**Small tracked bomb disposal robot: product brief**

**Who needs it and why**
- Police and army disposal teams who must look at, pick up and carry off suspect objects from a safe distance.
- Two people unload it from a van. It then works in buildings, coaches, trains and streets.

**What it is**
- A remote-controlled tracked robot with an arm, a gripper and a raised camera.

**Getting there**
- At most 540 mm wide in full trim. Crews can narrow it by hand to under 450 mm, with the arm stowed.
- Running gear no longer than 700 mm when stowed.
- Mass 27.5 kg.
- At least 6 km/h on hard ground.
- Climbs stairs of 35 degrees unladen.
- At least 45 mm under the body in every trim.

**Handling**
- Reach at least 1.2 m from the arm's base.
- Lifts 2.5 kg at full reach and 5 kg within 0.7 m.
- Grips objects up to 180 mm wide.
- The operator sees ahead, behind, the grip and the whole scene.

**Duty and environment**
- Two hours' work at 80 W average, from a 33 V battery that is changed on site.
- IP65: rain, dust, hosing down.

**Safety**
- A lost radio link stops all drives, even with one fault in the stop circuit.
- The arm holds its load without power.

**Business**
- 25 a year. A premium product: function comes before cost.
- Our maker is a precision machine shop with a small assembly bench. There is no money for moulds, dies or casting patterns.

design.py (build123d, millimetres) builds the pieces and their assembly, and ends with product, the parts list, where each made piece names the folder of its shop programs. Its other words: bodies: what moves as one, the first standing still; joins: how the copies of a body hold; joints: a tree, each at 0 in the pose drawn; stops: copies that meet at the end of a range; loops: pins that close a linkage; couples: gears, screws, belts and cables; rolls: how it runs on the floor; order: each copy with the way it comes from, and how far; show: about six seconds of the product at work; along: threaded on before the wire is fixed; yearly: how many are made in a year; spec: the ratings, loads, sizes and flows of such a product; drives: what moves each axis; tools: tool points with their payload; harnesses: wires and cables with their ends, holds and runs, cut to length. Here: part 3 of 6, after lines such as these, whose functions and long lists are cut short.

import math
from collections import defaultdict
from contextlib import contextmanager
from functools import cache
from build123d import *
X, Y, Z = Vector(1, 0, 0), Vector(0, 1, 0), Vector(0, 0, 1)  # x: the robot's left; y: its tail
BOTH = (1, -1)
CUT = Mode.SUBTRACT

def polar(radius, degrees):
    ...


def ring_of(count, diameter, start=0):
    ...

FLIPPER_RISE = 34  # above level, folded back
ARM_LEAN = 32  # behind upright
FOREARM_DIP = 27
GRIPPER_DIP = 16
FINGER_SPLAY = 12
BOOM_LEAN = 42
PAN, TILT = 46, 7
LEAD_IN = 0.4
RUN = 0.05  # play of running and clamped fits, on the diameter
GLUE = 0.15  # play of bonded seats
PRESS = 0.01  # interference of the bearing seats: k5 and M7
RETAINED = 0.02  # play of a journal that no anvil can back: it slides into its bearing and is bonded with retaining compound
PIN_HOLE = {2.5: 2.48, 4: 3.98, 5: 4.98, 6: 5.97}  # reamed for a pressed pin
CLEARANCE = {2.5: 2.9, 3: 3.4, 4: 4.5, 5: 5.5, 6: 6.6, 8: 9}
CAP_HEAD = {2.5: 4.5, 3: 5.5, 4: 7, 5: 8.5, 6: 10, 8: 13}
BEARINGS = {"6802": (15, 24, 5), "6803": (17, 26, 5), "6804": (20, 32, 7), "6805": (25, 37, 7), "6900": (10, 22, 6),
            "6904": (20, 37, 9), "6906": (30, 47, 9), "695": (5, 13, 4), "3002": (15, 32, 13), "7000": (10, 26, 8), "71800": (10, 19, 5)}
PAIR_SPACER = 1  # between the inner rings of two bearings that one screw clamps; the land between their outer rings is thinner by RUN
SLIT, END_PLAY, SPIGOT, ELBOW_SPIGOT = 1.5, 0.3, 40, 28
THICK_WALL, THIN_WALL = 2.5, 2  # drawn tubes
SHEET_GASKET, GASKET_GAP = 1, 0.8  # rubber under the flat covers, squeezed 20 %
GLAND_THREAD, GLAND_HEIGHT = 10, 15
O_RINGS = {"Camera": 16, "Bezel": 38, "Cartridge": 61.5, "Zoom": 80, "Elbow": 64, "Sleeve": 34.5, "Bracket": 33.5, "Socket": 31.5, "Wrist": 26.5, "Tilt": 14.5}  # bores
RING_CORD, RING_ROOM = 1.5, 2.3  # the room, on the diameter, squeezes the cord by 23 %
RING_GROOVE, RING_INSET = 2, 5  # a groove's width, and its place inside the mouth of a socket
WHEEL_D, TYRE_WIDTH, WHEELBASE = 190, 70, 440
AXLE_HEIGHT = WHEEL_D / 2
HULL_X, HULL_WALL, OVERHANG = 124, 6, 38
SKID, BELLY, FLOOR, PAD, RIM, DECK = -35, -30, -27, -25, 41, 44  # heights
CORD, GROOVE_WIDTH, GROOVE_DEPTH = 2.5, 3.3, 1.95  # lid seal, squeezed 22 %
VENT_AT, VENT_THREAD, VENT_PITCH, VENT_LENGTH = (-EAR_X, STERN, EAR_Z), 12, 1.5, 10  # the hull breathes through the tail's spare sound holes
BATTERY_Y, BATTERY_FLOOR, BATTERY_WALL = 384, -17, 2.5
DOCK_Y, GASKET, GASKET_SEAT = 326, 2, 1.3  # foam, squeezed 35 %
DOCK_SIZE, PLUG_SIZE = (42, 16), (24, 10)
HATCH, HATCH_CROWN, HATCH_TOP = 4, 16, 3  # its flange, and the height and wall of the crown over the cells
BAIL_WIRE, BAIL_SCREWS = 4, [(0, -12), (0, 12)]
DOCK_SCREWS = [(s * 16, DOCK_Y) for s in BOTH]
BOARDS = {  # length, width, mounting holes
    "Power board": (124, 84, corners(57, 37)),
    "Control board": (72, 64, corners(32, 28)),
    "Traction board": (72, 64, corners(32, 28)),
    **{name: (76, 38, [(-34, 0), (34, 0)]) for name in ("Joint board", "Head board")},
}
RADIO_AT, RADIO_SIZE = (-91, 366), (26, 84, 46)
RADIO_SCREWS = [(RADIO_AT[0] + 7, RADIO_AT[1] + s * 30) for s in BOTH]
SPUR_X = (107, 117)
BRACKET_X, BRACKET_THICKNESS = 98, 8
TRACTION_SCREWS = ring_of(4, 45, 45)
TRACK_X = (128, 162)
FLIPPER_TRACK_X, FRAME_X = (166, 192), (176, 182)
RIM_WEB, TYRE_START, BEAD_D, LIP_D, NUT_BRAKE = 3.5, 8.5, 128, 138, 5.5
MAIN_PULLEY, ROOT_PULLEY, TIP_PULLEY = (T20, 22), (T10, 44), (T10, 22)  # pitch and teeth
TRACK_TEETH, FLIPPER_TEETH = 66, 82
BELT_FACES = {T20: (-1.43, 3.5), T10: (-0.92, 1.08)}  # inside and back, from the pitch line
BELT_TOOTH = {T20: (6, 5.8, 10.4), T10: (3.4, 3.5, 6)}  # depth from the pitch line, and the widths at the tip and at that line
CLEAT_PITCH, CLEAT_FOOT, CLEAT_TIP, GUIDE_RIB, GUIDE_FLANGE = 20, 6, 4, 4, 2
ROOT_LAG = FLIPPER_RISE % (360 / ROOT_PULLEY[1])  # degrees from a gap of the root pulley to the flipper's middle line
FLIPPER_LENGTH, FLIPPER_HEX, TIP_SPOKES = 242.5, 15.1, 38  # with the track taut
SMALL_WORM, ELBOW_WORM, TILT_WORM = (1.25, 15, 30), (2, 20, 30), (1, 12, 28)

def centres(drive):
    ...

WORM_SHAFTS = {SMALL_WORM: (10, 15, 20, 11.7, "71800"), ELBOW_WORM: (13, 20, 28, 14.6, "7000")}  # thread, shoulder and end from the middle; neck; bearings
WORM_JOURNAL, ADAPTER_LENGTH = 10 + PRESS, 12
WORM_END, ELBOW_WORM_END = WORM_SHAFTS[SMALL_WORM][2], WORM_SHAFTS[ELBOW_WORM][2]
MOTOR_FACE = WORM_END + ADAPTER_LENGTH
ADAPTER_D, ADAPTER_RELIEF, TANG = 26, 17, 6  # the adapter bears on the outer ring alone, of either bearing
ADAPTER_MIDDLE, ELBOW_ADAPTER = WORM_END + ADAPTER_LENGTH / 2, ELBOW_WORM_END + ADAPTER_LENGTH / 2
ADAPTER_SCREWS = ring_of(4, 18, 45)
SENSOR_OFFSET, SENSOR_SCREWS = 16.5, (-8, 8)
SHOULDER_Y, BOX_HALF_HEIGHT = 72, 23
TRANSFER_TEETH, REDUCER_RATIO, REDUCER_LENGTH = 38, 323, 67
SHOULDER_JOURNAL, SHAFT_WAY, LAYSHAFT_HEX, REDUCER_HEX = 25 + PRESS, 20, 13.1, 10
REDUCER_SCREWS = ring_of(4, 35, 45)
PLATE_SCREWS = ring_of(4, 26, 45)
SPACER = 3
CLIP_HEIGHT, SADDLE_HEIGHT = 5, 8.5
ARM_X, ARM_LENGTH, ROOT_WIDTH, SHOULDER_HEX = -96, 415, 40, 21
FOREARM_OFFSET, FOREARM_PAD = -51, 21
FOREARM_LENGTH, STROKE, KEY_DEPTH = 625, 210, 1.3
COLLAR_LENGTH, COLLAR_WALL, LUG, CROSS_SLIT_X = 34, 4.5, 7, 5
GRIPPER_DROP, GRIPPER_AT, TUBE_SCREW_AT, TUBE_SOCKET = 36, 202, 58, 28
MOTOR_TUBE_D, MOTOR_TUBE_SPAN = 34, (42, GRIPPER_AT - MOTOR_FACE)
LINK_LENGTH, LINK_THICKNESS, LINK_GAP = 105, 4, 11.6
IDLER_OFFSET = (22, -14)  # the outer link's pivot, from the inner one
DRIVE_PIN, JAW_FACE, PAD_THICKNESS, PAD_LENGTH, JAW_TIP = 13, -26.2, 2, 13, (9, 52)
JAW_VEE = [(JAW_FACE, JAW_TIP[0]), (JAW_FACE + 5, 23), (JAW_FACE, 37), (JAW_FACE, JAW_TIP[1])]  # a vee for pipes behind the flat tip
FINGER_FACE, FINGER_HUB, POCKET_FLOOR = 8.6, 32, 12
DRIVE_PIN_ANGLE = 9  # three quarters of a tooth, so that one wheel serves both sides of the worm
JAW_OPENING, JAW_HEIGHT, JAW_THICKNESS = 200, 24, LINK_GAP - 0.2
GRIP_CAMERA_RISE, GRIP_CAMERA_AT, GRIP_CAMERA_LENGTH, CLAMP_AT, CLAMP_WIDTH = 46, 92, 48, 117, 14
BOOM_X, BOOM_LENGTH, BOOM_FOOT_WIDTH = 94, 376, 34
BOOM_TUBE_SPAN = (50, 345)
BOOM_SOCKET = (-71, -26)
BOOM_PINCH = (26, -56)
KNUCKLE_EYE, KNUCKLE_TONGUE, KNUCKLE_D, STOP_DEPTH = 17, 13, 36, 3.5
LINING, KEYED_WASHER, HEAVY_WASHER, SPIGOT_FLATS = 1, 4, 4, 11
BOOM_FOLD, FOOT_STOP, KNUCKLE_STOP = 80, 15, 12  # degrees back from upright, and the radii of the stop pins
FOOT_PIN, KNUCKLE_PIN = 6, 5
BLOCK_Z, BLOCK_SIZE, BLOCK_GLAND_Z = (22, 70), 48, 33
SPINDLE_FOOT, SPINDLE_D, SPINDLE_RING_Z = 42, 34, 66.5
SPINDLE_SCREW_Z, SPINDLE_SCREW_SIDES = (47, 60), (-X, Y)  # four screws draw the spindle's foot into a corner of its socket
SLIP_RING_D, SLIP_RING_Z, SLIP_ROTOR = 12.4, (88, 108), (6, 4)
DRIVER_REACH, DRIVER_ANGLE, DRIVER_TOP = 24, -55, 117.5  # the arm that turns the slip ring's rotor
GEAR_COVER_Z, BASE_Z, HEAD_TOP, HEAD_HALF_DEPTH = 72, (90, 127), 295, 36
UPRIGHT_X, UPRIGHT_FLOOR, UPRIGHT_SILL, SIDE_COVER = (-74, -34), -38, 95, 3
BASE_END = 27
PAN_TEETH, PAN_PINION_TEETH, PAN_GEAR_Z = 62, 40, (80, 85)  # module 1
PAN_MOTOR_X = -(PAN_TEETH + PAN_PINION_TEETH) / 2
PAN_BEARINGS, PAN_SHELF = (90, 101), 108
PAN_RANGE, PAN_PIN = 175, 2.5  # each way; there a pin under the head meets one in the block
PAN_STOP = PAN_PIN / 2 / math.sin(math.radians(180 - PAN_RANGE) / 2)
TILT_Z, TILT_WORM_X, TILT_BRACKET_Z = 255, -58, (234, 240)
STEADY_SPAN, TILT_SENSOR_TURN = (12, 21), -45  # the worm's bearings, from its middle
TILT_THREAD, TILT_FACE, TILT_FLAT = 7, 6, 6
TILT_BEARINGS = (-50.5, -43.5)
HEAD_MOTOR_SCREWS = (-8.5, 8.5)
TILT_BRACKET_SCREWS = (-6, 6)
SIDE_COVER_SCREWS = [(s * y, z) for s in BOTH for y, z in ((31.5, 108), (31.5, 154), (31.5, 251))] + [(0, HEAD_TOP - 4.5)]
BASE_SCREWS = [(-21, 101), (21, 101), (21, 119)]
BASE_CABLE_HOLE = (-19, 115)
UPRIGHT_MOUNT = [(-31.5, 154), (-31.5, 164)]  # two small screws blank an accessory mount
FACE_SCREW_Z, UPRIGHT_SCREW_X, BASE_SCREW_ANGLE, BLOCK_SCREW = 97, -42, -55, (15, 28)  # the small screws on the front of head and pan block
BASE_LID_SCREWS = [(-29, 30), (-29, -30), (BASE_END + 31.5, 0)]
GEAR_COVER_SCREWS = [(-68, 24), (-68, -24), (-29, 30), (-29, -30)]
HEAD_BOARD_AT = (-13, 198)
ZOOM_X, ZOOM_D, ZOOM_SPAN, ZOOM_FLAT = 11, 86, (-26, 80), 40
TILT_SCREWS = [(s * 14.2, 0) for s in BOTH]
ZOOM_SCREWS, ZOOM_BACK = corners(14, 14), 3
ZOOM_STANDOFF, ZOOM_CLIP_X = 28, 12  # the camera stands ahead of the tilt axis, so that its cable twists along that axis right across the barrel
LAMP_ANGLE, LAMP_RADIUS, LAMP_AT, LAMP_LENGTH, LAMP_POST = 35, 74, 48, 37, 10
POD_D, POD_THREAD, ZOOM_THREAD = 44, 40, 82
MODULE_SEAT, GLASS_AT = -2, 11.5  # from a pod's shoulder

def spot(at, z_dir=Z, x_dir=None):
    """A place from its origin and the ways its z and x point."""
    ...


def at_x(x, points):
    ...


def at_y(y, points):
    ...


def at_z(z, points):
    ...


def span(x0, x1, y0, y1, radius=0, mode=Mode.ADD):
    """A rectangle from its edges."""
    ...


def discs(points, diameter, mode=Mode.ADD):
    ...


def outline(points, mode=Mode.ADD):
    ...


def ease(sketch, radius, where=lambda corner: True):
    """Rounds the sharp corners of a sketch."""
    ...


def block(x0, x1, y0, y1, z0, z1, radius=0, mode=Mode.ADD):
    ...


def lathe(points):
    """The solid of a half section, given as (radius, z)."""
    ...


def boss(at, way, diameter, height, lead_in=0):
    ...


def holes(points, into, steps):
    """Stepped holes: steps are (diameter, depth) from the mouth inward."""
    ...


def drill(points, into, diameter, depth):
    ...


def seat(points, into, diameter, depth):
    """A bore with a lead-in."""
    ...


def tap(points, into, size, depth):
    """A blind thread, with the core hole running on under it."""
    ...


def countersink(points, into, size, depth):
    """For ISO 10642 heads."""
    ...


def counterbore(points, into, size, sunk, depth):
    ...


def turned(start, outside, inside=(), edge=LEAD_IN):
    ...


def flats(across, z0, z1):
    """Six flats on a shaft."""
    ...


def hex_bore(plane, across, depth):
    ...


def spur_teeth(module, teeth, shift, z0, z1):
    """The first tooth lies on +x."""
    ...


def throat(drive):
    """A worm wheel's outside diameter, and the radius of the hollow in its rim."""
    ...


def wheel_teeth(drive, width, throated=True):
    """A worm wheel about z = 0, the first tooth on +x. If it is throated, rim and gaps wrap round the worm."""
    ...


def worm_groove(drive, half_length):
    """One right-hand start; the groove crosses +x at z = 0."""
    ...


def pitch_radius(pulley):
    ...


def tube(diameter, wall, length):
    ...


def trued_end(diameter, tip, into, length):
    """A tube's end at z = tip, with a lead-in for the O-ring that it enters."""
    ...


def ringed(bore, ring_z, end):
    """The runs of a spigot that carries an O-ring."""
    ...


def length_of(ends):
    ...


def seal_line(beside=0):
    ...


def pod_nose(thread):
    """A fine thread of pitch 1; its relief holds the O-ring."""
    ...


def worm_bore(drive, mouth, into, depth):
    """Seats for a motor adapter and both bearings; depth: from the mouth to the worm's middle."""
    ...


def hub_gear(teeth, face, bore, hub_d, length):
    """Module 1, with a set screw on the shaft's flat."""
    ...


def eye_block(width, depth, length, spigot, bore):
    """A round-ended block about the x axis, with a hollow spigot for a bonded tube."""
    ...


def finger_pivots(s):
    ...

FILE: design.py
def make_gripper_body():
    back = MOTOR_TUBE_SPAN[1] - GRIPPER_AT
    with BuildPart() as body:
        with BuildSketch(Plane.XZ) as plan:
            outline([(-58, back), (58, back), (58, -4), (34, 26), (-34, 26), (-58, -4)])
            ease(plan, 6)
        extrude(amount=15, both=True)
        boss((0, 0, back), -Z, 30 - GLUE, 30, LEAD_IN)
        for s in BOTH:
            for floor, start in ((14.5, back + 3), (POCKET_FLOOR, 1 - WORM_END)):
                with BuildSketch(Plane.YZ.offset(s * floor)):
                    span(-10, 10, start, 40, 6.5)
                extrude(amount=s * 50, mode=CUT)
            seat(at_y(15, finger_pivots(s)), -Y, PIN_HOLE[6], 30)
        with BuildSketch(Plane.YZ):
            RectangleRounded(20, 29.4, 6.2)
        extrude(amount=12, both=True, mode=CUT)
        worm_bore(SMALL_WORM, (0, 0, back - 30), Z, 30 - back)
        for s in BOTH:
            drill([(0, s * 15, -ADAPTER_MIDDLE)], -s * Y, CLEARANCE[4], 5)
    return body.part


def make_motor_tube():
    with BuildPart() as part:
        add(tube(MOTOR_TUBE_D, THIN_WALL, length_of(MOTOR_TUBE_SPAN)))
        trued_end(MOTOR_TUBE_D, 0, Z, TUBE_SOCKET)
        drill([(-17, 0, TUBE_SCREW_AT - MOTOR_TUBE_SPAN[0])], X, 4.1, 4)
    return part.part


def make_finger_wheel():
    with BuildPart() as wheel:
        wheel_teeth(SMALL_WORM, FINGER_FACE)
        turned(-LINK_GAP / 2, [(FINGER_HUB, LINK_GAP / 2)], edge=0)
        seat([(0, 0, LINK_GAP / 2)], -Z, 6 + RUN, LINK_GAP)
        seat([(*polar(DRIVE_PIN, DRIVE_PIN_ANGLE), LINK_GAP / 2)], -Z, PIN_HOLE[4], LINK_GAP)
    return wheel.part


def make_wheel_shroud():
    """Two of these close round a finger wheel between its links, shut the worm's window and keep the grease in."""
    foot, inside, top = POCKET_FLOOR - centres(SMALL_WORM), throat(SMALL_WORM)[0] + 0.6, LINK_GAP / 2 - 0.2
    with BuildPart() as shroud:
        boss((0, 0, 0), Z, inside + 2.1, top)
        block(-inside, foot, -inside, inside, 0, top, mode=CUT)
        with BuildSketch(Plane.YZ.offset(foot)) as flange:
            span(-17.5, 17.5, 0, 9.9)
            ease(flange, 5, lambda v: v.Y > 0)
        extrude(amount=1.5)
        holes([(0, 0, 0)], Z, [(inside, 0), (inside, FINGER_FACE / 2 + 0.3), (FINGER_HUB + 0.5, FINGER_FACE / 2 + 0.3), (FINGER_HUB + 0.5, LINK_GAP / 2 + 0.3)])
    return shroud.part


def make_finger_link():
    with BuildPart() as link:
        with BuildSketch():
            SlotCenterPoint((LINK_LENGTH / 2, 0), (LINK_LENGTH, 0), 14)
        extrude(amount=LINK_THICKNESS)
        for x, diameter in ((0, 6 + RUN), (DRIVE_PIN, PIN_HOLE[4]), (LINK_LENGTH, PIN_HOLE[6])):
            drill([(x, 0, 0)], Z, diameter, LINK_THICKNESS)
    return link.part


def make_link_spacer():
    with BuildPart() as spacer:
        turned(-LINK_GAP / 2, [(8, LINK_GAP / 2)], [(6 + RUN, LINK_GAP / 2)], edge=0.2)
    return spacer.part


def make_jaw_pin():
    half = LINK_GAP / 2 + LINK_THICKNESS
    with BuildPart() as pin:
        turned(-half - 1, [(6, half), (10, half + 2.5)])
    return pin.part


def make_jaw():
    """Origin on the inner pivot; x outward, y forward."""
    x, y = IDLER_OFFSET
    with BuildPart() as jaw:
        with BuildSketch() as plan:
            outline([(JAW_FACE, JAW_TIP[1]), (JAW_FACE, 4), (x - 2, y - 11), (x + 11, y - 2), (JAW_FACE + 12, JAW_TIP[1])])
            ease(plan, 7, lambda v: v.Y < 10)
        extrude(amount=JAW_THICKNESS / 2, both=True)
        block(JAW_FACE, JAW_FACE + 9, *JAW_TIP, -JAW_HEIGHT / 2, JAW_HEIGHT / 2)
        with BuildSketch() as vee:
            outline(JAW_VEE[:3])
            ease(vee, 3.2, lambda v: v.X > JAW_FACE + 1)
        extrude(amount=JAW_HEIGHT / 2, both=True, mode=CUT)
        seat(at_z(JAW_THICKNESS / 2, [(0, 0), IDLER_OFFSET]), -Z, 6 + RUN, LINK_GAP)
    return jaw.part


def make_jaw_pad():
    with BuildPart() as pad:
        with BuildSketch():
            RectangleRounded(PAD_LENGTH, JAW_HEIGHT, 1.5)
        extrude(amount=PAD_THICKNESS)
    return pad.part


def make_camera_clamp():
    """Two rings with a slit waist: one screw squeezes both."""
    with BuildPart() as clamp:
        with BuildSketch() as rings:
            discs([(0, 0)], 39)
            discs([(0, GRIP_CAMERA_RISE)], 46.5)
            span(-8, 8, 0, GRIP_CAMERA_RISE)
            ease(rings, 2.2)
        extrude(amount=CLAMP_WIDTH)
        seat([(0, 0, CLAMP_WIDTH)], -Z, MOTOR_TUBE_D + RUN, CLAMP_WIDTH)
        seat([(0, GRIP_CAMERA_RISE, CLAMP_WIDTH)], -Z, 42, CLAMP_WIDTH)
        block(-1.6, 1.6, 0, GRIP_CAMERA_RISE, 0, CLAMP_WIDTH, mode=CUT)
        holes([(20, 21, CLAMP_WIDTH / 2)], -X, [(6, 0), (6, 12.5), (CLEARANCE[3], 12.5), (CLEARANCE[3], 20), (3, 20), (3, 30)])
    return clamp.part


# ================================================================ boom and head

def stop_slot(x, radius, pin, start):
    """The arc in which a stop pin runs while the boom folds."""
    with BuildSketch(Plane.YZ.offset(x)) as slot:
        SlotArc(Edge.make_three_point_arc(*(polar(radius, start + k * BOOM_FOLD / 2) for k in range(3))), pin + 0.2)
    extrude(slot.sketch, STOP_DEPTH, mode=CUT)


def make_boom_foot():
    with BuildPart() as foot:
        eye_block(BOOM_FOOT_WIDTH, 42, BOOM_TUBE_SPAN[0], 28, 22)
        seat([(-BOOM_FOOT_WIDTH / 2, 0, 0)], X, 16, 13)
        drill([(-BOOM_FOOT_WIDTH / 2, 0, 0)], X, CLEARANCE[8], BOOM_FOOT_WIDTH)
        stop_slot(-BOOM_FOOT_WIDTH / 2, FOOT_STOP, FOOT_PIN, 90 - BOOM_FOLD / 2)
    return foot.part


def make_boom_tube():
    return tube(32, THIN_WALL, length_of(BOOM_TUBE_SPAN))


def make_boom_top():
    """Origin on the knuckle's axis."""
    (low, high), end = BOOM_SOCKET, KNUCKLE_EYE + KEYED_WASHER - LINING
    with BuildPart() as top:
        with BuildSketch(Plane.XY.offset(low)) as ring:
            Circle(19.5)
            span(0, BOOM_PINCH[0] + 7, -LUG - 1, LUG + 1)
            ease(ring, 2, lambda v: v.X > 25)
            ease(ring, 5.2)
        extrude(amount=high - low)
        with BuildSketch(Plane.YZ.offset(-LINING)) as tongue:
            Circle(KNUCKLE_D / 2)
            span(-9, 9, high, 0)
            span(-14.4, 14.4, high - 2, high)
            ease(tongue, 5.2, lambda v: abs(v.X) < 10)
        extrude(amount=LINING - KNUCKLE_TONGUE)
        boss((-LINING, 0, 0), X, 14 - RUN, end + LINING)
        for s in BOTH:
            block(KNUCKLE_EYE - 0.5, end, s * SPIGOT_FLATS / 2, s * 8, -8, 8, mode=CUT)
        tap([(end, 0, 0)], -X, 8, 22)
        drill([(0, 0, -KNUCKLE_STOP)], -X, PIN_HOLE[KNUCKLE_PIN], KNUCKLE_TONGUE)
        seat([(0, 0, low)], Z, 32 + RUN, BOOM_TUBE_SPAN[1] - BOOM_LENGTH - low)
        block(15, 40, -SLIT / 2, SLIT / 2, low, high, mode=CUT)
        holes([(BOOM_PINCH[0], -LUG - 1, BOOM_PINCH[1])], Y, [(9, 0), (9, 1), (CLEARANCE[5], 1), (CLEARANCE[5], LUG + 1), (5, LUG + 1), (5, 2 * LUG + 2)])
    return top.part


def make_keyed_washer():
    """It can't turn on the spigot, so a nodding head doesn't undo the lever."""
    with BuildPart() as washer:
        with BuildSketch() as hole:
            Circle(7.15)
            Rectangle(SPIGOT_FLATS + 0.25, 16, mode=Mode.INTERSECT)
        with BuildSketch() as face:
            Circle(11.5)
            add(hole.sketch, mode=CUT)
        extrude(face.sketch, KEYED_WASHER)
    return washer.part


def spindle_screws(out):
    return [out * BLOCK_SIZE / 2 + Z * z for z in SPINDLE_SCREW_Z]


def make_pan_block():
    half = BLOCK_SIZE / 2
    with BuildPart() as part:
        block(-half, half, -half, half, *BLOCK_Z, 5)
        with BuildSketch(Plane.YZ):
            Circle(KNUCKLE_D / 2)
            span(-KNUCKLE_D / 2, KNUCKLE_D / 2, 0, BLOCK_Z[0])
        extrude(amount=KNUCKLE_EYE)
        seat([(0, 0, 0)], X, 14, KNUCKLE_EYE)
        seat([(*polar(PAN_STOP, 45), BLOCK_Z[1])], -Z, PIN_HOLE[PAN_PIN], 5.5)
        stop_slot(0, KNUCKLE_STOP, KNUCKLE_PIN, 270 - BOOM_FOLD)
        seat([(0, 0, BLOCK_Z[1])], -Z, SPINDLE_D, BLOCK_Z[1] - SPINDLE_FOOT)
        drill([(0, 0, SPINDLE_FOOT)], -Z, 30, SPINDLE_FOOT - BLOCK_Z[0] - 4)
        drill([(0, half, BLOCK_GLAND_Z)], -Y, GLAND_THREAD, 11)
        for out in SPINDLE_SCREW_SIDES:
            drill(spindle_screws(out), -out, CLEARANCE[4], 8)
        tap(at_y(-half, [BLOCK_SCREW]), Y, 3, 7)
    return part.part


def make_pan_spindle():
    clip, top = PAN_SHELF, PAN_SHELF + SPACER + 3.5
    with BuildPart() as spindle:  # it stands still; the head's pinion walks round its teeth
        spur_teeth(1, PAN_TEETH, 0, *PAN_GEAR_Z)
        turned(SPINDLE_FOOT, [*ringed(SPINDLE_D, SPINDLE_RING_Z, BLOCK_Z[1] + 0.5), (35 - RUN, PAN_GEAR_Z[0] + 1),
                              (23.6, PAN_BEARINGS[0]), (20.01, clip), (19, clip + 1.3), (20, clip + SPACER), (17, top)])
        seat([(0, 0, SPINDLE_FOOT)], Z, 20, PAN_GEAR_Z[0] - SPINDLE_FOOT)
        seat([(0, 0, top)], -Z, SLIP_RING_D + 0.1, top - SLIP_RING_Z[0])
        drill([(0, 0, top)], -Z, 10, top - SPINDLE_FOOT)
        for out in SPINDLE_SCREW_SIDES:
            drill(spindle_screws(out), -out, 4, 16)
    return spindle.part


def make_rotor_driver():
    """It reaches down into the spindle and turns the slip ring's rotor with the head, so that the leads don't have to."""
    foot, under = SLIP_RING_Z[1] + 0.5, DRIVER_TOP - 2
    with BuildPart() as driver:
        boss((0, 0, foot), Z, 11, SLIP_ROTOR[1] - 0.5)
        block(3.2, 4.9, -2.2, 2.2, foot, DRIVER_TOP)
        block(3.2, DRIVER_REACH, -3, 3, under, DRIVER_TOP)
        boss((DRIVER_REACH, 0, PAN_SHELF), Z, 8, DRIVER_TOP - PAN_SHELF)
        drill([(0, 0, foot)], Z, SLIP_ROTOR[0] + 0.3, SLIP_ROTOR[1])
        drill([(DRIVER_REACH, 0, PAN_SHELF)], Z, CLEARANCE[3], DRIVER_TOP - PAN_SHELF)
    return driver.part


def make_pan_pinion():
    return hub_gear(PAN_PINION_TEETH, length_of(PAN_GEAR_Z), 4, 13, 10.5)


def base_plan(inset=0, start=UPRIGHT_X[1], end=BASE_END):
    r = HEAD_HALF_DEPTH - inset
    discs([(end, 0)], 2 * r)
    span(start, end, -r, r)


def base_screw():
    """Its place on the round end, and the way out."""
    out = Vector(*polar(1, BASE_SCREW_ANGLE), 0)
    return Vector(BASE_END, 0, FACE_SCREW_Z) + out * HEAD_HALF_DEPTH, out


def make_head_base():
    low, high = BASE_Z
    shelf, (screw, out) = PAN_SHELF, base_screw()
    with BuildPart() as base:
        with BuildSketch(Plane.XY.offset(low)):
            base_plan()
        extrude(amount=high - low)
        with BuildSketch(Plane.XY.offset(shelf)) as room:
            base_plan(2.5, UPRIGHT_X[1] + 10)
            discs(BASE_LID_SCREWS[2:], 9, CUT)
            ease(room, 4.5)
        extrude(amount=high - shelf, mode=CUT)
        drill([(BASE_END + 9.5, 0, shelf)], -Z, 33, shelf - low - 2.5)
        seat([(0, 0, low)], Z, 32 - PRESS, 7)
        seat([(0, 0, shelf)], -Z, 32 - PRESS, 7)
        drill([(0, 0, low)], Z, 28, shelf - low)
        tap([(x, SENSOR_OFFSET, shelf) for x in SENSOR_SCREWS], -Z, 2.5, 4.5)
        tap([(*polar(DRIVER_REACH, DRIVER_ANGLE), shelf)], -Z, 3, 7.5)
        drill(at_x(UPRIGHT_X[1], [BASE_CABLE_HOLE]), X, 13, 10)
        tap(at_x(UPRIGHT_X[1], BASE_SCREWS[:2]), X, 4, 7.2)
        drill(at_x(UPRIGHT_X[1], BASE_SCREWS[2:]), X, 4, 10)
        tap(at_z(high, BASE_LID_SCREWS), -Z, 3, 7)
        tap(at_z(low, GEAR_COVER_SCREWS[2:]), Z, 3, 6)
        tap([screw], -out, 3, 7)
    return base.part


def make_base_lid():
    with BuildPart() as lid:
        with BuildSketch():
            base_plan()
            discs(BASE_LID_SCREWS, CLEARANCE[3], CUT)
        extrude(amount=2)
    return lid.part


def make_base_gasket():
    with BuildPart() as gasket:
        with BuildSketch() as window:
            base_plan(8.5, UPRIGHT_X[1] + 10)
        with BuildSketch() as face:
            base_plan()
            add(window.sketch, mode=CUT)
            discs(BASE_LID_SCREWS, CLEARANCE[3], CUT)
        extrude(face.sketch, SHEET_GASKET)
    return gasket.part


def make_gear_cover():
    with BuildPart() as cover:
        with BuildSketch(Plane.XY.offset(GEAR_COVER_Z)) as plan:
            base_plan(0, UPRIGHT_X[0] - GASKET_GAP - SIDE_COVER, 0)
            ease(plan, 2)
        extrude(amount=BASE_Z[0] - GEAR_COVER_Z)
        drill([(0, 0, BASE_Z[0])], -Z, 67, 13)
        drill([(PAN_MOTOR_X, 0, BASE_Z[0])], -Z, 46, 16)
        seat([(0, 0, GEAR_COVER_Z)], Z, 42, 4)
        drill([(0, 0, GEAR_COVER_Z)], Z, 37, 6)
        seat([(*polar(PAN_STOP, 225), GEAR_COVER_Z)], Z, PIN_HOLE[PAN_PIN], 6)
        counterbore(at_z(GEAR_COVER_Z, GEAR_COVER_SCREWS), Z, 3, 11, BASE_Z[0] - GEAR_COVER_Z)
    return cover.part


def upright_side(sketch, inset=0, bottom=BASE_Z[0]):
    span(inset - HEAD_HALF_DEPTH, HEAD_HALF_DEPTH - inset, bottom, HEAD_TOP - inset)
    ease(sketch, 26 - inset, lambda v: v.Y > TILT_Z)


def head_board_screws():
    return [(HEAD_BOARD_AT[0], HEAD_BOARD_AT[1] + x) for x, _ in BOARDS["Head board"][2]]


def tilt_drive_screws():
    return [(centres(TILT_WORM) + y, z) for y in TILT_BRACKET_SCREWS for z in (sum(TILT_BRACKET_Z) / 2, TILT_Z + sum(STEADY_SPAN) / 2)]


def tilt_sensor_screws():
    return [(TILT_BEARINGS[0], at.X, TILT_Z + at.Y) for y in SENSOR_SCREWS for at in [Vector(-SENSOR_OFFSET, y).rotate(Axis.Z, TILT_SENSOR_TURN)]]

def make_head_upright():
    outer, inner = UPRIGHT_X
    wall = inner - UPRIGHT_FLOOR
    with BuildPart() as upright:
        with BuildSketch(Plane.YZ.offset(outer)) as side:
            upright_side(side)
        extrude(amount=inner - outer)
        with BuildSketch(Plane.YZ.offset(outer)) as room:
            upright_side(room, 2.5, UPRIGHT_SILL)
            discs(SIDE_COVER_SCREWS, 8, CUT)
            ease(room, 4.3)
        extrude(amount=UPRIGHT_FLOOR - outer, mode=CUT)
        with BuildSketch(Plane.YZ.offset(UPRIGHT_FLOOR)) as tower:  # carries the bearings and the angle sensor
            with Locations(Pos(0, TILT_Z) * Rot(0, 0, TILT_SENSOR_TURN)):
                Circle(15)
                span(-SENSOR_OFFSET - 4.5, 0, -11, 11, 2)
            ease(tower, 4.3)
        extrude(amount=TILT_BEARINGS[0] - UPRIGHT_FLOOR)
        seat([(TILT_BEARINGS[0], 0, TILT_Z)], X, 26 - PRESS, 5)
        seat([(inner, 0, TILT_Z)], -X, 26 - PRESS, inner - TILT_BEARINGS[1])
        drill([(inner, 0, TILT_Z)], -X, 23, inner - TILT_BEARINGS[0])
        tap(tilt_sensor_screws(), X, 2.5, 5.5)
        drill(at_x(inner, [BASE_CABLE_HOLE]), -X, 13, wall)
        drill(at_x(inner, BASE_SCREWS), -X, CLEARANCE[4], wall)
        drill(at_x(inner, head_board_screws() + UPRIGHT_MOUNT[1:]), -X, 3, wall)
        tap(at_x(inner, UPRIGHT_MOUNT[:1]), -X, 3, 7)
        countersink(at_x(inner, tilt_drive_screws()), -X, 3, wall)
        tap(at_x(outer, SIDE_COVER_SCREWS), X, 3, 6)
        drill([(UPRIGHT_SCREW_X, -HEAD_HALF_DEPTH, FACE_SCREW_Z)], Y, 3, 7)  # port for the leak test
        drill(at_z(BASE_Z[0], GEAR_COVER_SCREWS[:2]), Z, 3, UPRIGHT_SILL - BASE_Z[0])
        drill([(PAN_MOTOR_X, 0, BASE_Z[0])], Z, 7, UPRIGHT_SILL - BASE_Z[0])
        countersink([(PAN_MOTOR_X, y, BASE_Z[0]) for y in HEAD_MOTOR_SCREWS], Z, 3, UPRIGHT_SILL - BASE_Z[0])
    return upright.part


def make_side_cover():
    with BuildPart() as cover:
        with BuildSketch() as side:
            upright_side(side)
        extrude(amount=SIDE_COVER)
        countersink(at_z(SIDE_COVER, SIDE_COVER_SCREWS), -Z, 3, SIDE_COVER)
        block(-26, 26, UPRIGHT_SILL + 4, HEAD_TOP - 14, 0, 1.2, 14, CUT)
    return cover.part


def make_side_gasket():
    with BuildPart() as gasket:
        with BuildSketch() as window:
            upright_side(window, 8, UPRIGHT_SILL)
        with BuildSketch() as face:
            upright_side(face)
            add(window.sketch, mode=CUT)
            discs(SIDE_COVER_SCREWS, CLEARANCE[3], CUT)
        extrude(face.sketch, SHEET_GASKET)
    return gasket.part


def make_tilt_bracket():
    edge, thickness = UPRIGHT_FLOOR - TILT_WORM_X, length_of(TILT_BRACKET_Z)
    with BuildPart() as bracket:  # origin on the motor's face
        block(-10, edge, -13, 13, 0, thickness)
        seat([(0, 0, 0)], Z, 7, thickness)
        countersink([(0, y, thickness) for y in HEAD_MOTOR_SCREWS], -Z, 3, thickness)
        tap([(edge, y, thickness / 2) for y in TILT_BRACKET_SCREWS], -X, 3, 7)
    return bracket.part


def make_tilt_steady():
    """Its two bearings take the worm's thrust both ways, and its side load."""
    edge, (low, high), outside = UPRIGHT_FLOOR - TILT_WORM_X, STEADY_SPAN, BEARINGS["695"][1]
    with BuildPart() as steady:
        block(-9, edge, -9.5, 9.5, low, high)
        for z, into in ((low, Z), (high, -Z)):
            seat([(0, 0, z)], into, outside - PRESS, (high - low - PAIR_SPACER + RUN) / 2)
        drill([(0, 0, low)], Z, outside - 2, high - low)
        tap([(edge, y, (low + high) / 2) for y in TILT_BRACKET_SCREWS], -X, 3, 7)
    return steady.part


def make_tilt_worm():
    end = STEADY_SPAN[1] - END_PLAY
    with BuildPart() as part:
        turned(-14.5, [(9.2, 6), (7, STEADY_SPAN[0]), (5 + PRESS / 2, end)])
        worm_groove(TILT_WORM, TILT_THREAD)
        seat([(0, 0, -14.5)], Z, 4, 15)
        drill([(5, 0, -11.5)], -X, 3, 5)
        tap([(0, 0, end)], -Z, 2.5, 6.5)
    return part.part


def make_tilt_wheel():
    with BuildPart() as wheel:
        wheel_teeth(TILT_WORM, TILT_FACE, throated=False)  # the camera's 0.3 N m needs no throat
        turned(0, [(24, 9)])
        seat([(0, 0, 9)], -Z, 17 + RUN, 16)
        drill([(12, 0, 6)], -X, 3, 12)
    return wheel.part


def make_tilt_shaft():
    flange = ZOOM_X - ZOOM_FLAT
    with BuildPart() as shaft:
        turned(TILT_WORM_X - 9, [(17 - RETAINED, TILT_BEARINGS[1] + 5), (20, flange - 3), (37, flange)], [(11, flange)])
        countersink(at_z(flange - 3, TILT_SCREWS), Z, 3, 3)
        block(8, 10, -5, 5, TILT_WORM_X - 9, TILT_WORM_X - 9 + TILT_FLAT, mode=CUT)
    return shaft.part


def lamp_way(s):
    return Vector(*polar(1, 90 - s * LAMP_ANGLE), 0)


def make_zoom_barrel():
    """Origin on the tilt axis; z toward the lens."""
    back, front = ZOOM_SPAN
    with BuildPart() as barrel:
        turned(back, [(ZOOM_D, front), *((d, front + z) for d, z in pod_nose(ZOOM_THREAD))], [(0, back + ZOOM_BACK), (73, 21), (77, front + 8)])
        block(-ZOOM_D, -ZOOM_FLAT, -30, 30, -19, 19, mode=CUT)
        drill([(-ZOOM_FLAT, 0, 0)], X, 11, 8)
        with BuildSketch(Plane.YZ.offset(-ZOOM_FLAT)):  # an O-ring seals the shaft's flange round the cable hole
            Circle((O_RINGS["Tilt"] + RING_CORD + RING_GROOVE) / 2)
            Circle((O_RINGS["Tilt"] + RING_CORD - RING_GROOVE) / 2, mode=CUT)
        extrude(amount=RING_ROOM / 2, mode=CUT)
        drill(at_x(-ZOOM_FLAT, TILT_SCREWS), X, 3, 9)
        countersink(at_z(back, ZOOM_SCREWS), Z, 3, ZOOM_BACK)
        for s in BOTH:
            drill([lamp_way(s) * ZOOM_D / 2 + Z * (LAMP_AT + LAMP_POST)], -lamp_way(s), 8, 8)  # M8 x 1
    return barrel.part


# ================================================================ bought parts and units: their outsides and mounting faces

@cache
def make_screw(standard, size, length):
    r, tip = size / 2, 0.12 * min(size, 5)
    shank = [(0, -length), (r - tip, -length), (r, tip - length)]
    if standard == "ISO4762":
        top, head = size, [(r, 0), (CAP_HEAD[size] / 2, 0), (CAP_HEAD[size] / 2, 0.9 * size), (0.45 * CAP_HEAD[size], size)]
    elif standard == "ISO7380":
        top, head = 0.55 * size, [(r, 0), (0.95 * size, 0), (0.95 * size, 0.08 * size), (0.75 * size, 0.36 * size), (0.42 * size, 0.55 * size)]
    elif standard == "ISO10642":
        top, head = 0, [(r, -0.62 * size), (1.12 * size, 0)]
    else:
        top, head = 0, [(r, 0)]
    with BuildPart() as screw:
        add(lathe([*shank, *head, (0, top)]))
        if standard == "ISO4017":
            hexagon(round(1.6 * size), 0, round(0.66 * size, 1))
        else:
            hex_bore(Plane.XY.offset(top), {"ISO4762": 0.8, "ISO4026": 0.5}.get(standard, 0.64) * size, -0.4 * size)
    return screw.part


@cache
def make_ring(bore, outside, width):
    return tube(outside, (outside - bore) / 2, width)


@cache
def make_bearing_ring(code, outer):
    bore, outside, width = BEARINGS[code]
    race = bore + 0.32 * (outside - bore)
    with BuildPart() as ring:
        turned(0, [(outside if outer else race, width)], [(race + 0.4 if outer else bore, width)], edge=0.2 * outer)
        if code == "3002":  # the outer ring's middle rib stands between the two rows of balls
            play = 0 if outer else RUN
            add(Pos(0, 0, width / 3 - play) * make_ring(race - 2 - 2 * play, race + 1, width / 3 + 2 * play), mode=Mode.ADD if outer else CUT)
    return ring.part


def make_circlip(groove, outside, thickness):
    with BuildPart() as clip:
        add(make_ring(groove, outside, thickness))
        block(0, outside, -1.5, 1.5, 0, thickness, mode=CUT)
    return clip.part


@cache
def make_dowel(diameter, length):
    with BuildPart() as dowel:
        turned(0, [(diameter, length)], edge=0.3)
    return dowel.part


def make_key(width, length):
    with BuildPart() as key:
        with BuildSketch(Plane.YZ):
            SlotOverall(length, width, rotation=90)
        extrude(amount=width)
    return key.part


def make_nut(size, flats, height):
    with BuildPart() as nut:
        with BuildSketch():
            RegularPolygon(flats / 2, 6, major_radius=False)
            Circle(size / 2, mode=CUT)
        extrude(amount=height)
    return nut.part


def make_clinch_nut():
    with BuildPart() as nut:
        turned(-0.9, [(4.2, 0), (6.3, 1.5)], [(3, 1.5)], edge=0)
    return nut.part


def make_o_ring(name):
    with BuildPart() as ring:
        Torus((O_RINGS[name] + RING_CORD) / 2, RING_CORD / 2)
    return ring.part


def make_lid_seal():
    line = seal_line()
    with BuildPart() as cord:
        with BuildSketch(Plane(line @ 0, z_dir=line % 0)):
            Circle(CORD / 2)
        sweep(path=line)
    return cord.part


def make_tyre():
    """Knobbed, on a foam insert."""
    half, crown, rows = TYRE_WIDTH / 2, WHEEL_D / 2, 32
    with BuildPart() as envelope:
        with BuildSketch(Plane.XZ) as section:
            span(LIP_D / 2, crown, -half, half)
            ease(section, 11, lambda v: v.X > 80)
        revolve(axis=Axis.Z)
    knobs = [[envelope.part & Pos(-crown - 1, -5.5, z0) * Solid.make_box(15, 11, z1 - z0) for z0, z1 in row]
             for row in ([(-36, -22), (-16, -4), (4, 16), (22, 36)], [(-27, -15), (-6, 6), (15, 27)])]
    with BuildPart() as tyre:
        with BuildSketch(Plane.XZ) as carcass:
            span(LIP_D / 2, crown - 4.5, 1.5 - half, half - 1.5)
            ease(carcass, 11, lambda v: v.X > 80)
            span(BEAD_D / 2, LIP_D / 2, 3 - half, half - 3)
        revolve(axis=Axis.Z)
        add([Rot(0, 0, 90 + 360 * k / rows) * knob for k in range(rows) for knob in knobs[k % 2]])
    return tyre.part


def track(pulleys, distance, count, width, cleat, lanes, lag=0):
    """A timing belt with cleats welded opposite its teeth, round a big pulley at the origin and a second one along x; lanes: the rows of its teeth."""
    pitch, (near, far) = pulleys[0][0], map(pitch_radius, pulleys)
    (inside, back), (depth, tip, root) = BELT_FACES[pitch], BELT_TOOTH[pitch]
    slope = math.asin((near - far) / distance)
    wrap, straight = near * (math.pi / 2 + slope), distance * math.cos(slope)
    normal = 90 - math.degrees(slope)

    def station(run):
        """A place on the pitch line, x outward, so far from the big pulley's back."""
        side, run = math.copysign(1, run), abs(run)
        if run < wrap:
            return Rot(0, 0, side * (180 - math.degrees(run / near))) * Pos(near, 0)
        if run < wrap + straight:
            return Rot(0, 0, side * normal) * Pos(near, side * (wrap - run))
        return Pos(distance, 0) * Rot(0, 0, side * (normal - math.degrees((run - wrap - straight) / far))) * Pos(far, 0)

    def loop(out):
        (x0, y0), (x1, y1) = polar(near + out, normal), polar(far + out, normal)
        return Face(Wire([Edge.make_three_point_arc((x0, y0), (-near - out, 0), (x0, -y0)), Edge.make_line((x0, -y0), (distance + x1, -y1)),
                          Edge.make_three_point_arc((distance + x1, -y1), (distance + far + out, 0), (distance + x1, y1)), Edge.make_line((distance + x1, y1), (x0, y0))]))

    stations = [station((k - count // 2) * pitch + near * math.radians(lag)) for k in range(count)]
    with BuildPart() as belt:
        with BuildSketch():
            add(loop(back))
            add(loop(inside), mode=CUT)
            with Locations(*stations[::CLEAT_PITCH // pitch]):
                outline([(0.5, -CLEAT_FOOT / 2), (cleat, -CLEAT_TIP / 2), (cleat, CLEAT_TIP / 2), (0.5, CLEAT_FOOT / 2)])
        extrude(amount=width / 2, both=True)
        for z0, z1 in lanes:
            with BuildSketch(Plane.XY.offset(z0)):
                with Locations(*stations):
                    outline([(-depth, -tip / 2), (0, -root / 2), (0, root / 2), (-depth, tip / 2)])
            extrude(amount=z1 - z0)
    return belt.part


def make_main_track():
    half = length_of(TRACK_X) / 2
    return track((MAIN_PULLEY, MAIN_PULLEY), WHEELBASE, TRACK_TEETH, 2 * half, 15, [(-half, -2.5), (2.5, half)])


def make_flipper_track():
    half = length_of(FLIPPER_TRACK_X) / 2
    return track((ROOT_PULLEY, TIP_PULLEY), FLIPPER_LENGTH, FLIPPER_TEETH, 2 * half, 12, [(GUIDE_FLANGE + 0.4 - half, half - GUIDE_FLANGE - 0.4)], ROOT_LAG)


def motor_case(runs, pilot, shaft, mounts, size, depth=6):
    """Face at z = 0; runs: (diameter, length) of gearhead, motor, brake or encoder, from the face back."""
    ends = [-sum(length for _, length in runs[:k]) for k in range(len(runs) + 1)]
    with BuildPart() as case:
        turned(ends[-1], [*[(d, z) for (d, _), z in zip(runs, ends)][::-1], (pilot - 0.02, 2)], [(0, -8), (shaft + RUN, 2)], edge=0.3)
        drill(at_z(0, mounts), -Z, size, depth)
    return case.part


def keyed_shaft(start, end):
    with BuildPart() as shaft:
        turned(-8, [(12, end)])
        block(4, 7.5, -2, 2, start, end)
    return shaft.part


def flatted_shaft(diameter, length):
    with BuildPart() as shaft:
        turned(-8, [(diameter - 0.01, length)], edge=0.3)
        block(diameter / 2 - 0.5, diameter, -diameter, diameter, 4, length, mode=CUT)
    return shaft.part


def make_traction_motor():
    return motor_case([(58, 34), (60, 32), (50, 14)], 32, 12, TRACTION_SCREWS, 4, 10)


def make_traction_motor_shaft():
    return keyed_shaft(SPUR_X[0] - BRACKET_X, SPUR_X[1] - BRACKET_X)


def make_flipper_motor():
    return motor_case([(25.9, 33), (25, 55)], 11, 8, ADAPTER_SCREWS, 2.5)


def make_elbow_motor():
    return motor_case([(25.9, 40), (25, 55), (22, 19)], 11, 8, ADAPTER_SCREWS, 2.5)


def make_gripper_motor():
    return motor_case([(25.9, 36), (22, 36)], 11, 8, ADAPTER_SCREWS, 2.5)


def make_tang_shaft():
    end = MOTOR_FACE - WORM_END - 1.5
    with BuildPart() as shaft:
        turned(-8, [(8, end)])
        for s in BOTH:
            block(-5, 5, s * 1.98, s * 5, end - TANG, end, mode=CUT)
    return shaft.part


def make_head_motor():
    return motor_case([(25, 22), (24.4, 30)], 7, 4, [(0, y) for y in HEAD_MOTOR_SCREWS], 3)


def make_head_motor_shaft():
    return flatted_shaft(4, 20)


def make_shoulder_motor():
    return motor_case([(32, 50), (30, 14)], 16, 5, PLATE_SCREWS, 3)


def make_fast_shaft():
    return flatted_shaft(5, 14.5)


def make_reducer():
    length = REDUCER_LENGTH
    with BuildPart() as reducer:
        turned(-length - 2, [(15.98, -length), (42, 0), (23.98, 2)], [(5 + RUN, 8 - length), (12 + RUN, 2)], edge=0.3)
        drill(at_z(0, REDUCER_SCREWS), -Z, 3, 8)
        drill(at_z(-length, PLATE_SCREWS), Z, 3, 6)
    return reducer.part


def make_reducer_output():
    with BuildPart() as shaft:
        turned(8.5 - REDUCER_LENGTH, [(12, 8), (11.3, 28)])
        flats(REDUCER_HEX - RUN, 8, 28)
    return shaft.part


def make_angle_sensor():
    with BuildPart() as sensor:
        block(-4.5, 4.5, -10.5, 10.5, 0, 1.5, 2)
        block(-4.5, 4.5, -5, 5, 0, 4)
        drill([(0, y, 0) for y in SENSOR_SCREWS], Z, CLEARANCE[2.5], 1.5)
    return sensor.part


def make_camera_module():
    """A board camera in a ring of LEDs."""
    height = GLASS_AT - MODULE_SEAT
    with BuildPart() as module:
        turned(0, [(34, height)], [(0, height - 4), (31, height)], edge=0)
        boss((0, 0, height - 4), Z, 14, 3.5, 1)
        for point in at_z(height - 4, ring_of(12, 23)):
            boss(point, Z, 4.5, 3.5, 1.2)
    return module.part


def make_lamp_module():
    height = GLASS_AT - MODULE_SEAT
    with BuildPart() as module:
        turned(0, [(34, height)], edge=0)
        holes([(0, 0, height)], -Z, [(22, 0), (7, 9)])
    return module.part


def make_zoom_camera():
    with BuildPart() as camera:
        block(-21, 21, -23, 23, 0, 62, 6)
        turned(62, [(44, 86)], [(0, 83), (36, 86)])
        drill(at_z(0, ZOOM_SCREWS), Z, 3, 7)
    return camera.part


def make_camera_standoff():
    with BuildPart() as standoff:
        hexagon(5.5, 0, ZOOM_STANDOFF)
        boss((0, 0, ZOOM_STANDOFF), Z, 3, 6, LEAD_IN)
        drill([(0, 0, 0)], Z, 3, 7)
    return standoff.part


def make_window(diameter, thickness):
    with BuildPart() as pane:
        turned(0, [(diameter, thickness)], edge=0)
    return pane.part


def make_microphone():
    with BuildPart() as capsule:
        turned(-HULL_WALL, [(9.9, 0), (14, 4)])
    return capsule.part


def make_speaker():
    with BuildPart() as speaker:
        turned(-HULL_WALL, [(9.9, 0)])
        block(-9, 9, -18, 18, 0, 7, 6)
    return speaker.part


def make_cell_pack():
    """Twenty 26650 cells, upright in their holders, under the management board."""
    with BuildPart() as pack:
        with BuildSketch(Plane.XY.offset(1.5)):
            with GridLocations(26.4, 26.4, 4, 5):
                Circle(13)
        extrude(amount=65)
        for z in (0, 65):
            block(-40, 40, -69, 69, z, z + 3)
            block(-53, 53, -26, 26, z, z + 3)
        block(-40, 40, -60, 60, 68, DECK + HATCH_CROWN - HATCH_TOP - BATTERY_FLOOR - 2)
        with BuildSketch(Plane((0, DOCK_Y - BATTERY_Y, 3))):
            Rectangle(*PLUG_SIZE)
        extrude(amount=-9)
        chamfer(pack.faces().sort_by(Axis.Z)[0].edges(), 1)
    return pack.part


def make_battery_dock():
    with BuildPart() as dock:
        with BuildSketch():
            RectangleRounded(*DOCK_SIZE, 2)
        extrude(amount=9.5)
        with BuildSketch(Plane.XY.offset(6)):
            Rectangle(PLUG_SIZE[0] + 0.2, PLUG_SIZE[1] + 0.2)
        extrude(amount=4, mode=CUT)
        chamfer(dock.faces().sort_by(Axis.Z)[-1].edges(), 0.8)
        drill([(x, 0, 0) for x, _ in DOCK_SCREWS], Z, 3, 7)
    return dock.part


def make_bail_saddle():
    with BuildPart() as saddle:
        block(-6, 6, -32, 32, 0, 8, 2)
        fillet(saddle.faces().sort_by(Axis.Z)[-1].edges(), 1.5)
        for s in BOTH:
            drill([(0, s * 32, BAIL_WIRE / 2)], -s * Y, BAIL_WIRE + 0.1, 12.2)
        drill(at_z(0, BAIL_SCREWS), Z, 3, 7)
    return saddle.part


def make_bail():
    with BuildPart() as bail:
        with BuildLine() as line:
            FilletPolyline((0, 20), (0, 47), (40, 47), (40, -47), (0, -47), (0, -20), radius=8)
        with BuildSketch(Plane((0, 20, 0), z_dir=Y)):
            Circle(BAIL_WIRE / 2)
        sweep(path=line.line)
    return bail.part


def make_radio():
    width, length, height = RADIO_SIZE
    with BuildPart() as radio:
        block(-width / 2, width / 2, -length / 2, length / 2, 0, height, 2)
        for z in range(6, height - 4, 6):
            block(-width / 2, 4 - width / 2, 8 - length / 2, length / 2 - 8, z, z + 3, mode=CUT)
        drill([(x - RADIO_AT[0], y - RADIO_AT[1], 0) for x, y in RADIO_SCREWS], Z, 3, 7)
    return radio.part


def hexagon(across, z0, z1):
    with BuildSketch(Plane.XY.offset(z0)) as nut:
        RegularPolygon(across / 2, 6, major_radius=False)
    extrude(nut.sketch, z1 - z0)


def make_gland(bore):
    with BuildPart() as gland:
        turned(-5, [(GLAND_THREAD, 0), (10, 4), (12, GLAND_HEIGHT - 4), (9, GLAND_HEIGHT)])
        hexagon(13, 0, 3)
        drill([(0, 0, -5)], Z, bore, GLAND_HEIGHT + 5)
        drill([(0, 0, -5)], Z, 6.2, 8)  # the body, behind the sealing insert
    return gland.part


def make_hull_vent():
    with BuildPart() as vent:
        turned(-VENT_LENGTH, [(VENT_THREAD, 0), (15, 6)], [(6, 0), (0, 6)])
        hexagon(16, 0, 3)
    return vent.part


def make_lamp_nipple():
    with BuildPart() as nipple:
        turned(-4.5, [(8, 16)])
        hexagon(13, 0, 4)
        drill([(0, 0, -5)], Z, 5, 22)
    return nipple.part


def make_deck_socket():
    """Rear mounted: its flange, with an O-ring in it, lies under the deck."""
    with BuildPart() as socket:
        turned(-10, [(12, 12)])
        hexagon(16, RIM - DECK - 3, RIM - DECK)
    return socket.part


def make_angled_plug():
    with BuildPart() as plug:
        turned(3, [(15, 16), (13, 31)], [(12, 12), (0, 31)])
        boss((0, 0, 24), X, 11, 24, 2)
    return plug.part


def make_main_switch():
    with BuildPart() as switch:
        block(-14, 14, -8, 8, -20, RIM - DECK, 1)
        turned(RIM - DECK, [(12, 8), (5, 22)])
    return switch.part


def make_switch_boot():
    with BuildPart() as boot:
        turned(0, [(15, 10), (8, 24)])
        hexagon(17, 0, 5)
        holes([(0, 0, 0)], Z, [(12, 0), (12, 8.5), (5.2, 8.5), (5.2, 22.5)])
    return boot.part


def make_aerial_socket():
    with BuildPart() as socket:
        turned(-8, [(6.35, 8)])
        hexagon(9, RIM - DECK - 2, RIM - DECK)
    return socket.part


def make_aerial():
    with BuildPart() as aerial:
        turned(2, [(10, 18), (5.5, 104)], [(6.35, 8), (0, 104)], edge=0.8)
    return aerial.part


def make_clamp_lever(size, length):
    hub, height, reach, rise = {6: (11, 13, 48, 3), 8: (14, 19, 68, 11)}[size]
    with BuildPart() as lever:
        turned(-length, [(size, 0), (hub, height)], edge=0.6)
        with BuildSketch(Plane.XZ) as arm:
            outline([(0, height - 9), (reach, height + rise - 7), (reach, height + rise), (0, height - 1)])
            ease(arm, 2.8, lambda v: v.X > 1)
        extrude(amount=hub / 3, both=True)
    return lever.part


def make_lining(bore, outside, thickness, stop, pin):
    """Keyed by the stop pin."""
    with BuildPart() as washer:
        with BuildSketch():
            Circle(outside / 2)
            Circle(bore / 2 + 0.15, mode=CUT)
            discs([(stop, 0)], pin + 0.2, CUT)
        extrude(amount=thickness)
    return washer.part


def make_wing_screw():
    with BuildPart() as screw:
        turned(-14, [(4, 0), (7, 8)])
        with BuildSketch(Plane.XZ) as wings:
            outline([(-4, 4), (4, 4), (12, 10), (10, 17), (0, 10), (-10, 17), (-12, 10)])
            ease(wings, 2, lambda v: abs(v.X) > 8)
        extrude(amount=1.5, both=True)
    return screw.part


def make_telescope_lever():
    with BuildPart() as lever:
        turned(-14, [(4, 0), (7, 5), (11, 25)])
        with BuildSketch(Plane.XZ) as arm:
            outline([(0, 17), (-48, 20), (-48, 25), (0, 24)])
            ease(arm, 2, lambda v: v.X < -1)
        extrude(amount=3.5, both=True)
    return lever.part


def make_thumb_screw():
    with BuildPart() as screw:
        turned(-10, [(4, 0), (16, 3.5)])
    return screw.part


def make_cable_saddle():
    with BuildPart() as saddle:
        block(-7, 7, -7, 7, -2, SADDLE_HEIGHT + 4, 1.5)
        drill([(0, -8, -17.5)], Y, 35, 16)
        drill([(0, -8, SADDLE_HEIGHT)], Y, 5.5, 16)
    return saddle.part


def make_cable_clip(bore):
    with BuildPart() as clip:
        block(-7, 7, -7, 7, 0, 1.5, 1.5)
        boss((0, -3, CLIP_HEIGHT), Y, 8.4, 6)
        drill([(0, -3, CLIP_HEIGHT)], Y, bore, 6)
    return clip.part


def make_suspect_object():
    with BuildPart() as box:
        block(-20, 20, -12, 12, -10, 106, 2)
    return box.part



HULL = Pos(0, 0, AXLE_HEIGHT)
FLIPPERS = HULL * Rot(FLIPPER_RISE, 0, 0)
BOX = HULL * Pos(0, SHOULDER_Y, DECK + BOX_HALF_HEIGHT)
LOWER_ARM = BOX * Pos(ARM_X, 0, 0) * Rot(-ARM_LEAN, 0, 0)
ELBOW = LOWER_ARM * Pos(0, -centres(ELBOW_WORM), ARM_LENGTH)
FOREARM = ELBOW * Pos(FOREARM_OFFSET, 0, 0) * Rot(90 + FOREARM_DIP + ARM_LEAN, 0, 0)
WRIST = FOREARM * Pos(0, 0, FOREARM_LENGTH) * Rot(GRIPPER_DIP - FOREARM_DIP, 0, 0)
GRIPPER = WRIST * Pos(0, -GRIPPER_DROP, GRIPPER_AT)
GRIP_CAMERA = WRIST * Pos(0, GRIP_CAMERA_RISE - GRIPPER_DROP, GRIP_CAMERA_AT + GRIP_CAMERA_LENGTH)
BOOM = BOX * Pos(BOOM_X, 0, 0) * Rot(-BOOM_LEAN, 0, 0)
KNUCKLE = BOOM * Pos(0, 0, BOOM_LENGTH) * Rot(BOOM_LEAN, 0, 0)
HEAD = KNUCKLE * Rot(0, 0, PAN)
ZOOM = HEAD * Pos(ZOOM_X, 0, TILT_Z) * Rot(90 + TILT, 0, 0)
GRIP_POINT = (0, 0, LINK_LENGTH * math.cos(math.radians(FINGER_SPLAY)) + JAW_TIP[1] - 15)

# ================================================================ where each copy goes, in the order of assembly

PLACES, BODIES = defaultdict(list), defaultdict(list, hull=[])
JOINS, ORDER, JOINTS, COUPLES, DRIVES, LOOPS, STOPS, TYRES = [], [], [], [], [], [], [], []
BENCHES = [ORDER]


def point(frame, *at):
    return [round(v, 3) for v in (frame * Pos(*at)).position]


def heading(frame, way):
    return [round(v, 6) for v in (frame * Pos(*way)).position - frame.position]


def stand(name, place, body):
    """Names the next copy of a piece."""
    PLACES[name].append(place)
    BODIES[body].append(f"{name}-{len(PLACES[name])}")
    return BODIES[body][-1]


def step(copies, frame, way, travel, **how):
    BENCHES[-1].append({"put": copies, **({"from": heading(frame, way), "travel": travel} if BENCHES[-1] and not {"in_place", "path"} & set(how) else {}), **how})


def join(a, b, kind):
    JOINS.append([a, b, kind])


def put(name, place, body, way=Z, travel=60, on=None, by="press", **how):
    """Fits one copy, which comes from way in its own frame, and joins it to the copy on."""
    copy = stand(name, place, body)
    step([copy], place, way, travel, **how)
    if on:
        join(copy, on, by)
    return copy


@contextmanager
def bench(name, frame, way, travel=120, **how):
    """What is put inside is built aside, and then fitted as one."""
    BENCHES.append([])
    yield
    steps = BENCHES.pop()
    BENCHES[-1].append({"group": name, "steps": steps})
    step(["@" + name], frame, way, travel, **how)


SCREW_KINDS = {"Cap": "ISO4762", "Button": "ISO7380", "Countersunk": "ISO10642", "Set": "ISO4026", "Hexagon": "ISO4017"}


def screws(kind, size, length, frame, points, out, body):
    copies = [stand(f"{kind} screw M{size}x{length}", frame * spot(p, out), body) for p in points]
    step(copies, frame, out, length + 6)
    return copies


def bearing(code, place, way, inner_body, outer_body, shaft, housing, travel=60, by="press"):
    """by: how the inner ring holds on its journal; the glue is anaerobic retaining compound of medium strength."""
    rings = [stand(f"Bearing {code} inner", place, inner_body), stand(f"Bearing {code} outer", place, outer_body)]
    step(rings, place, way, travel)
    join(rings[0], shaft, by)
    join(rings[1], housing, "press")


def next_copy(name):
    return f"{name}-{len(PLACES[name]) + 1}"


def hinge(name, on, moves, frame, at=(0, 0, 0), axis=X, **more):
    JOINTS.append({"name": name, "type": "hinge", "on": on, "moves": moves, "at": point(frame, *at), "axis": heading(frame, axis), **more})


def couple(follows, drive, between, **how):
    COUPLES.append({"follows": follows, "drive": drive, "between": between, **how})


def geared(follows, drive, between, stage):
    couple(follows, drive, between, ratio=-stage[1] / stage[2])


def driven(joint, by, rated, peak, speed, **more):
    DRIVES.append({"joint": joint, "by": by, "rated": rated, "peak": peak, "speed": speed, **more})


def meshed(toward, tooth, teeth, own_teeth):
    """The turn of a gear that lies at angle toward from its mate, which has a tooth at angle tooth."""
    return toward + 180 + (180 - (tooth - toward) * teeth) / own_teeth


def motor(name, place, body, rotor, turn=0, **how):
    parts = [stand(name, place, body), stand(name + " shaft", place * Rot(0, 0, turn), rotor)]
    step(parts, place, -Z, 30, **how)
    return parts


def fit_far_bearing(name, drive, frame, housing, body, rotor, travel):
    _, _, end, _, code = WORM_SHAFTS[drive]
    bearing(code, frame * Pos(0, 0, -end), Z, rotor, body, next_copy(name), housing, travel, "glue")


def fit_worm(name, drive, motor_name, frame, housing, body, rotor, spin):
    """Worm, near bearing and gearmotor; frame: the worm's middle, z toward the motor."""
    _, shoulder, end, _, code = WORM_SHAFTS[drive]
    with bench(rotor, frame, Z, 110, lead=math.pi * drive[0], at=point(frame, 0, 0, 0)):  # the bearing is pressed on while the worm stands on the anvil
        screw = put(name, frame * Rot(0, 0, spin), rotor)
        bearing(code, frame * Pos(0, 0, shoulder), Z, rotor, body, screw, housing, 30)
    with bench(rotor + " motor", frame, Z, 80):
        adapter = frame * Pos(0, 0, end - WORM_END) * Rot(0, 0, 90)
        put("Motor adapter", adapter, body)
        parts = motor(motor_name, frame * Pos(0, 0, end + ADAPTER_LENGTH) * Rot(180, 0, 0), body, rotor, -spin)
        screws("Cap", 2.5, 12, adapter, at_z(WORM_END + 4, ADAPTER_SCREWS), -Z, body)
    hinge(rotor, body, rotor, frame, axis=Z)
    return screw, parts


def fit_angle_sensor(frame, ring_z, sensor_z, shaft, turning, body, travel=30, screw=6):
    put("Magnet ring", frame * Pos(0, 0, ring_z), turning, Z, travel, shaft, "glue")
    put("Angle sensor", frame * Pos(-SENSOR_OFFSET, 0, sensor_z), body, Z, 30)
    screws("Cap", 2.5, screw, frame, [(-SENSOR_OFFSET, y, sensor_z + 1.5) for y in SENSOR_SCREWS], Z, body)


def fit_gasket(name, face, body):
    """Gives the place of the cover that squeezes it."""
    put(name, face, body, Z, 20)
    return face * Pos(0, 0, GASKET_GAP)
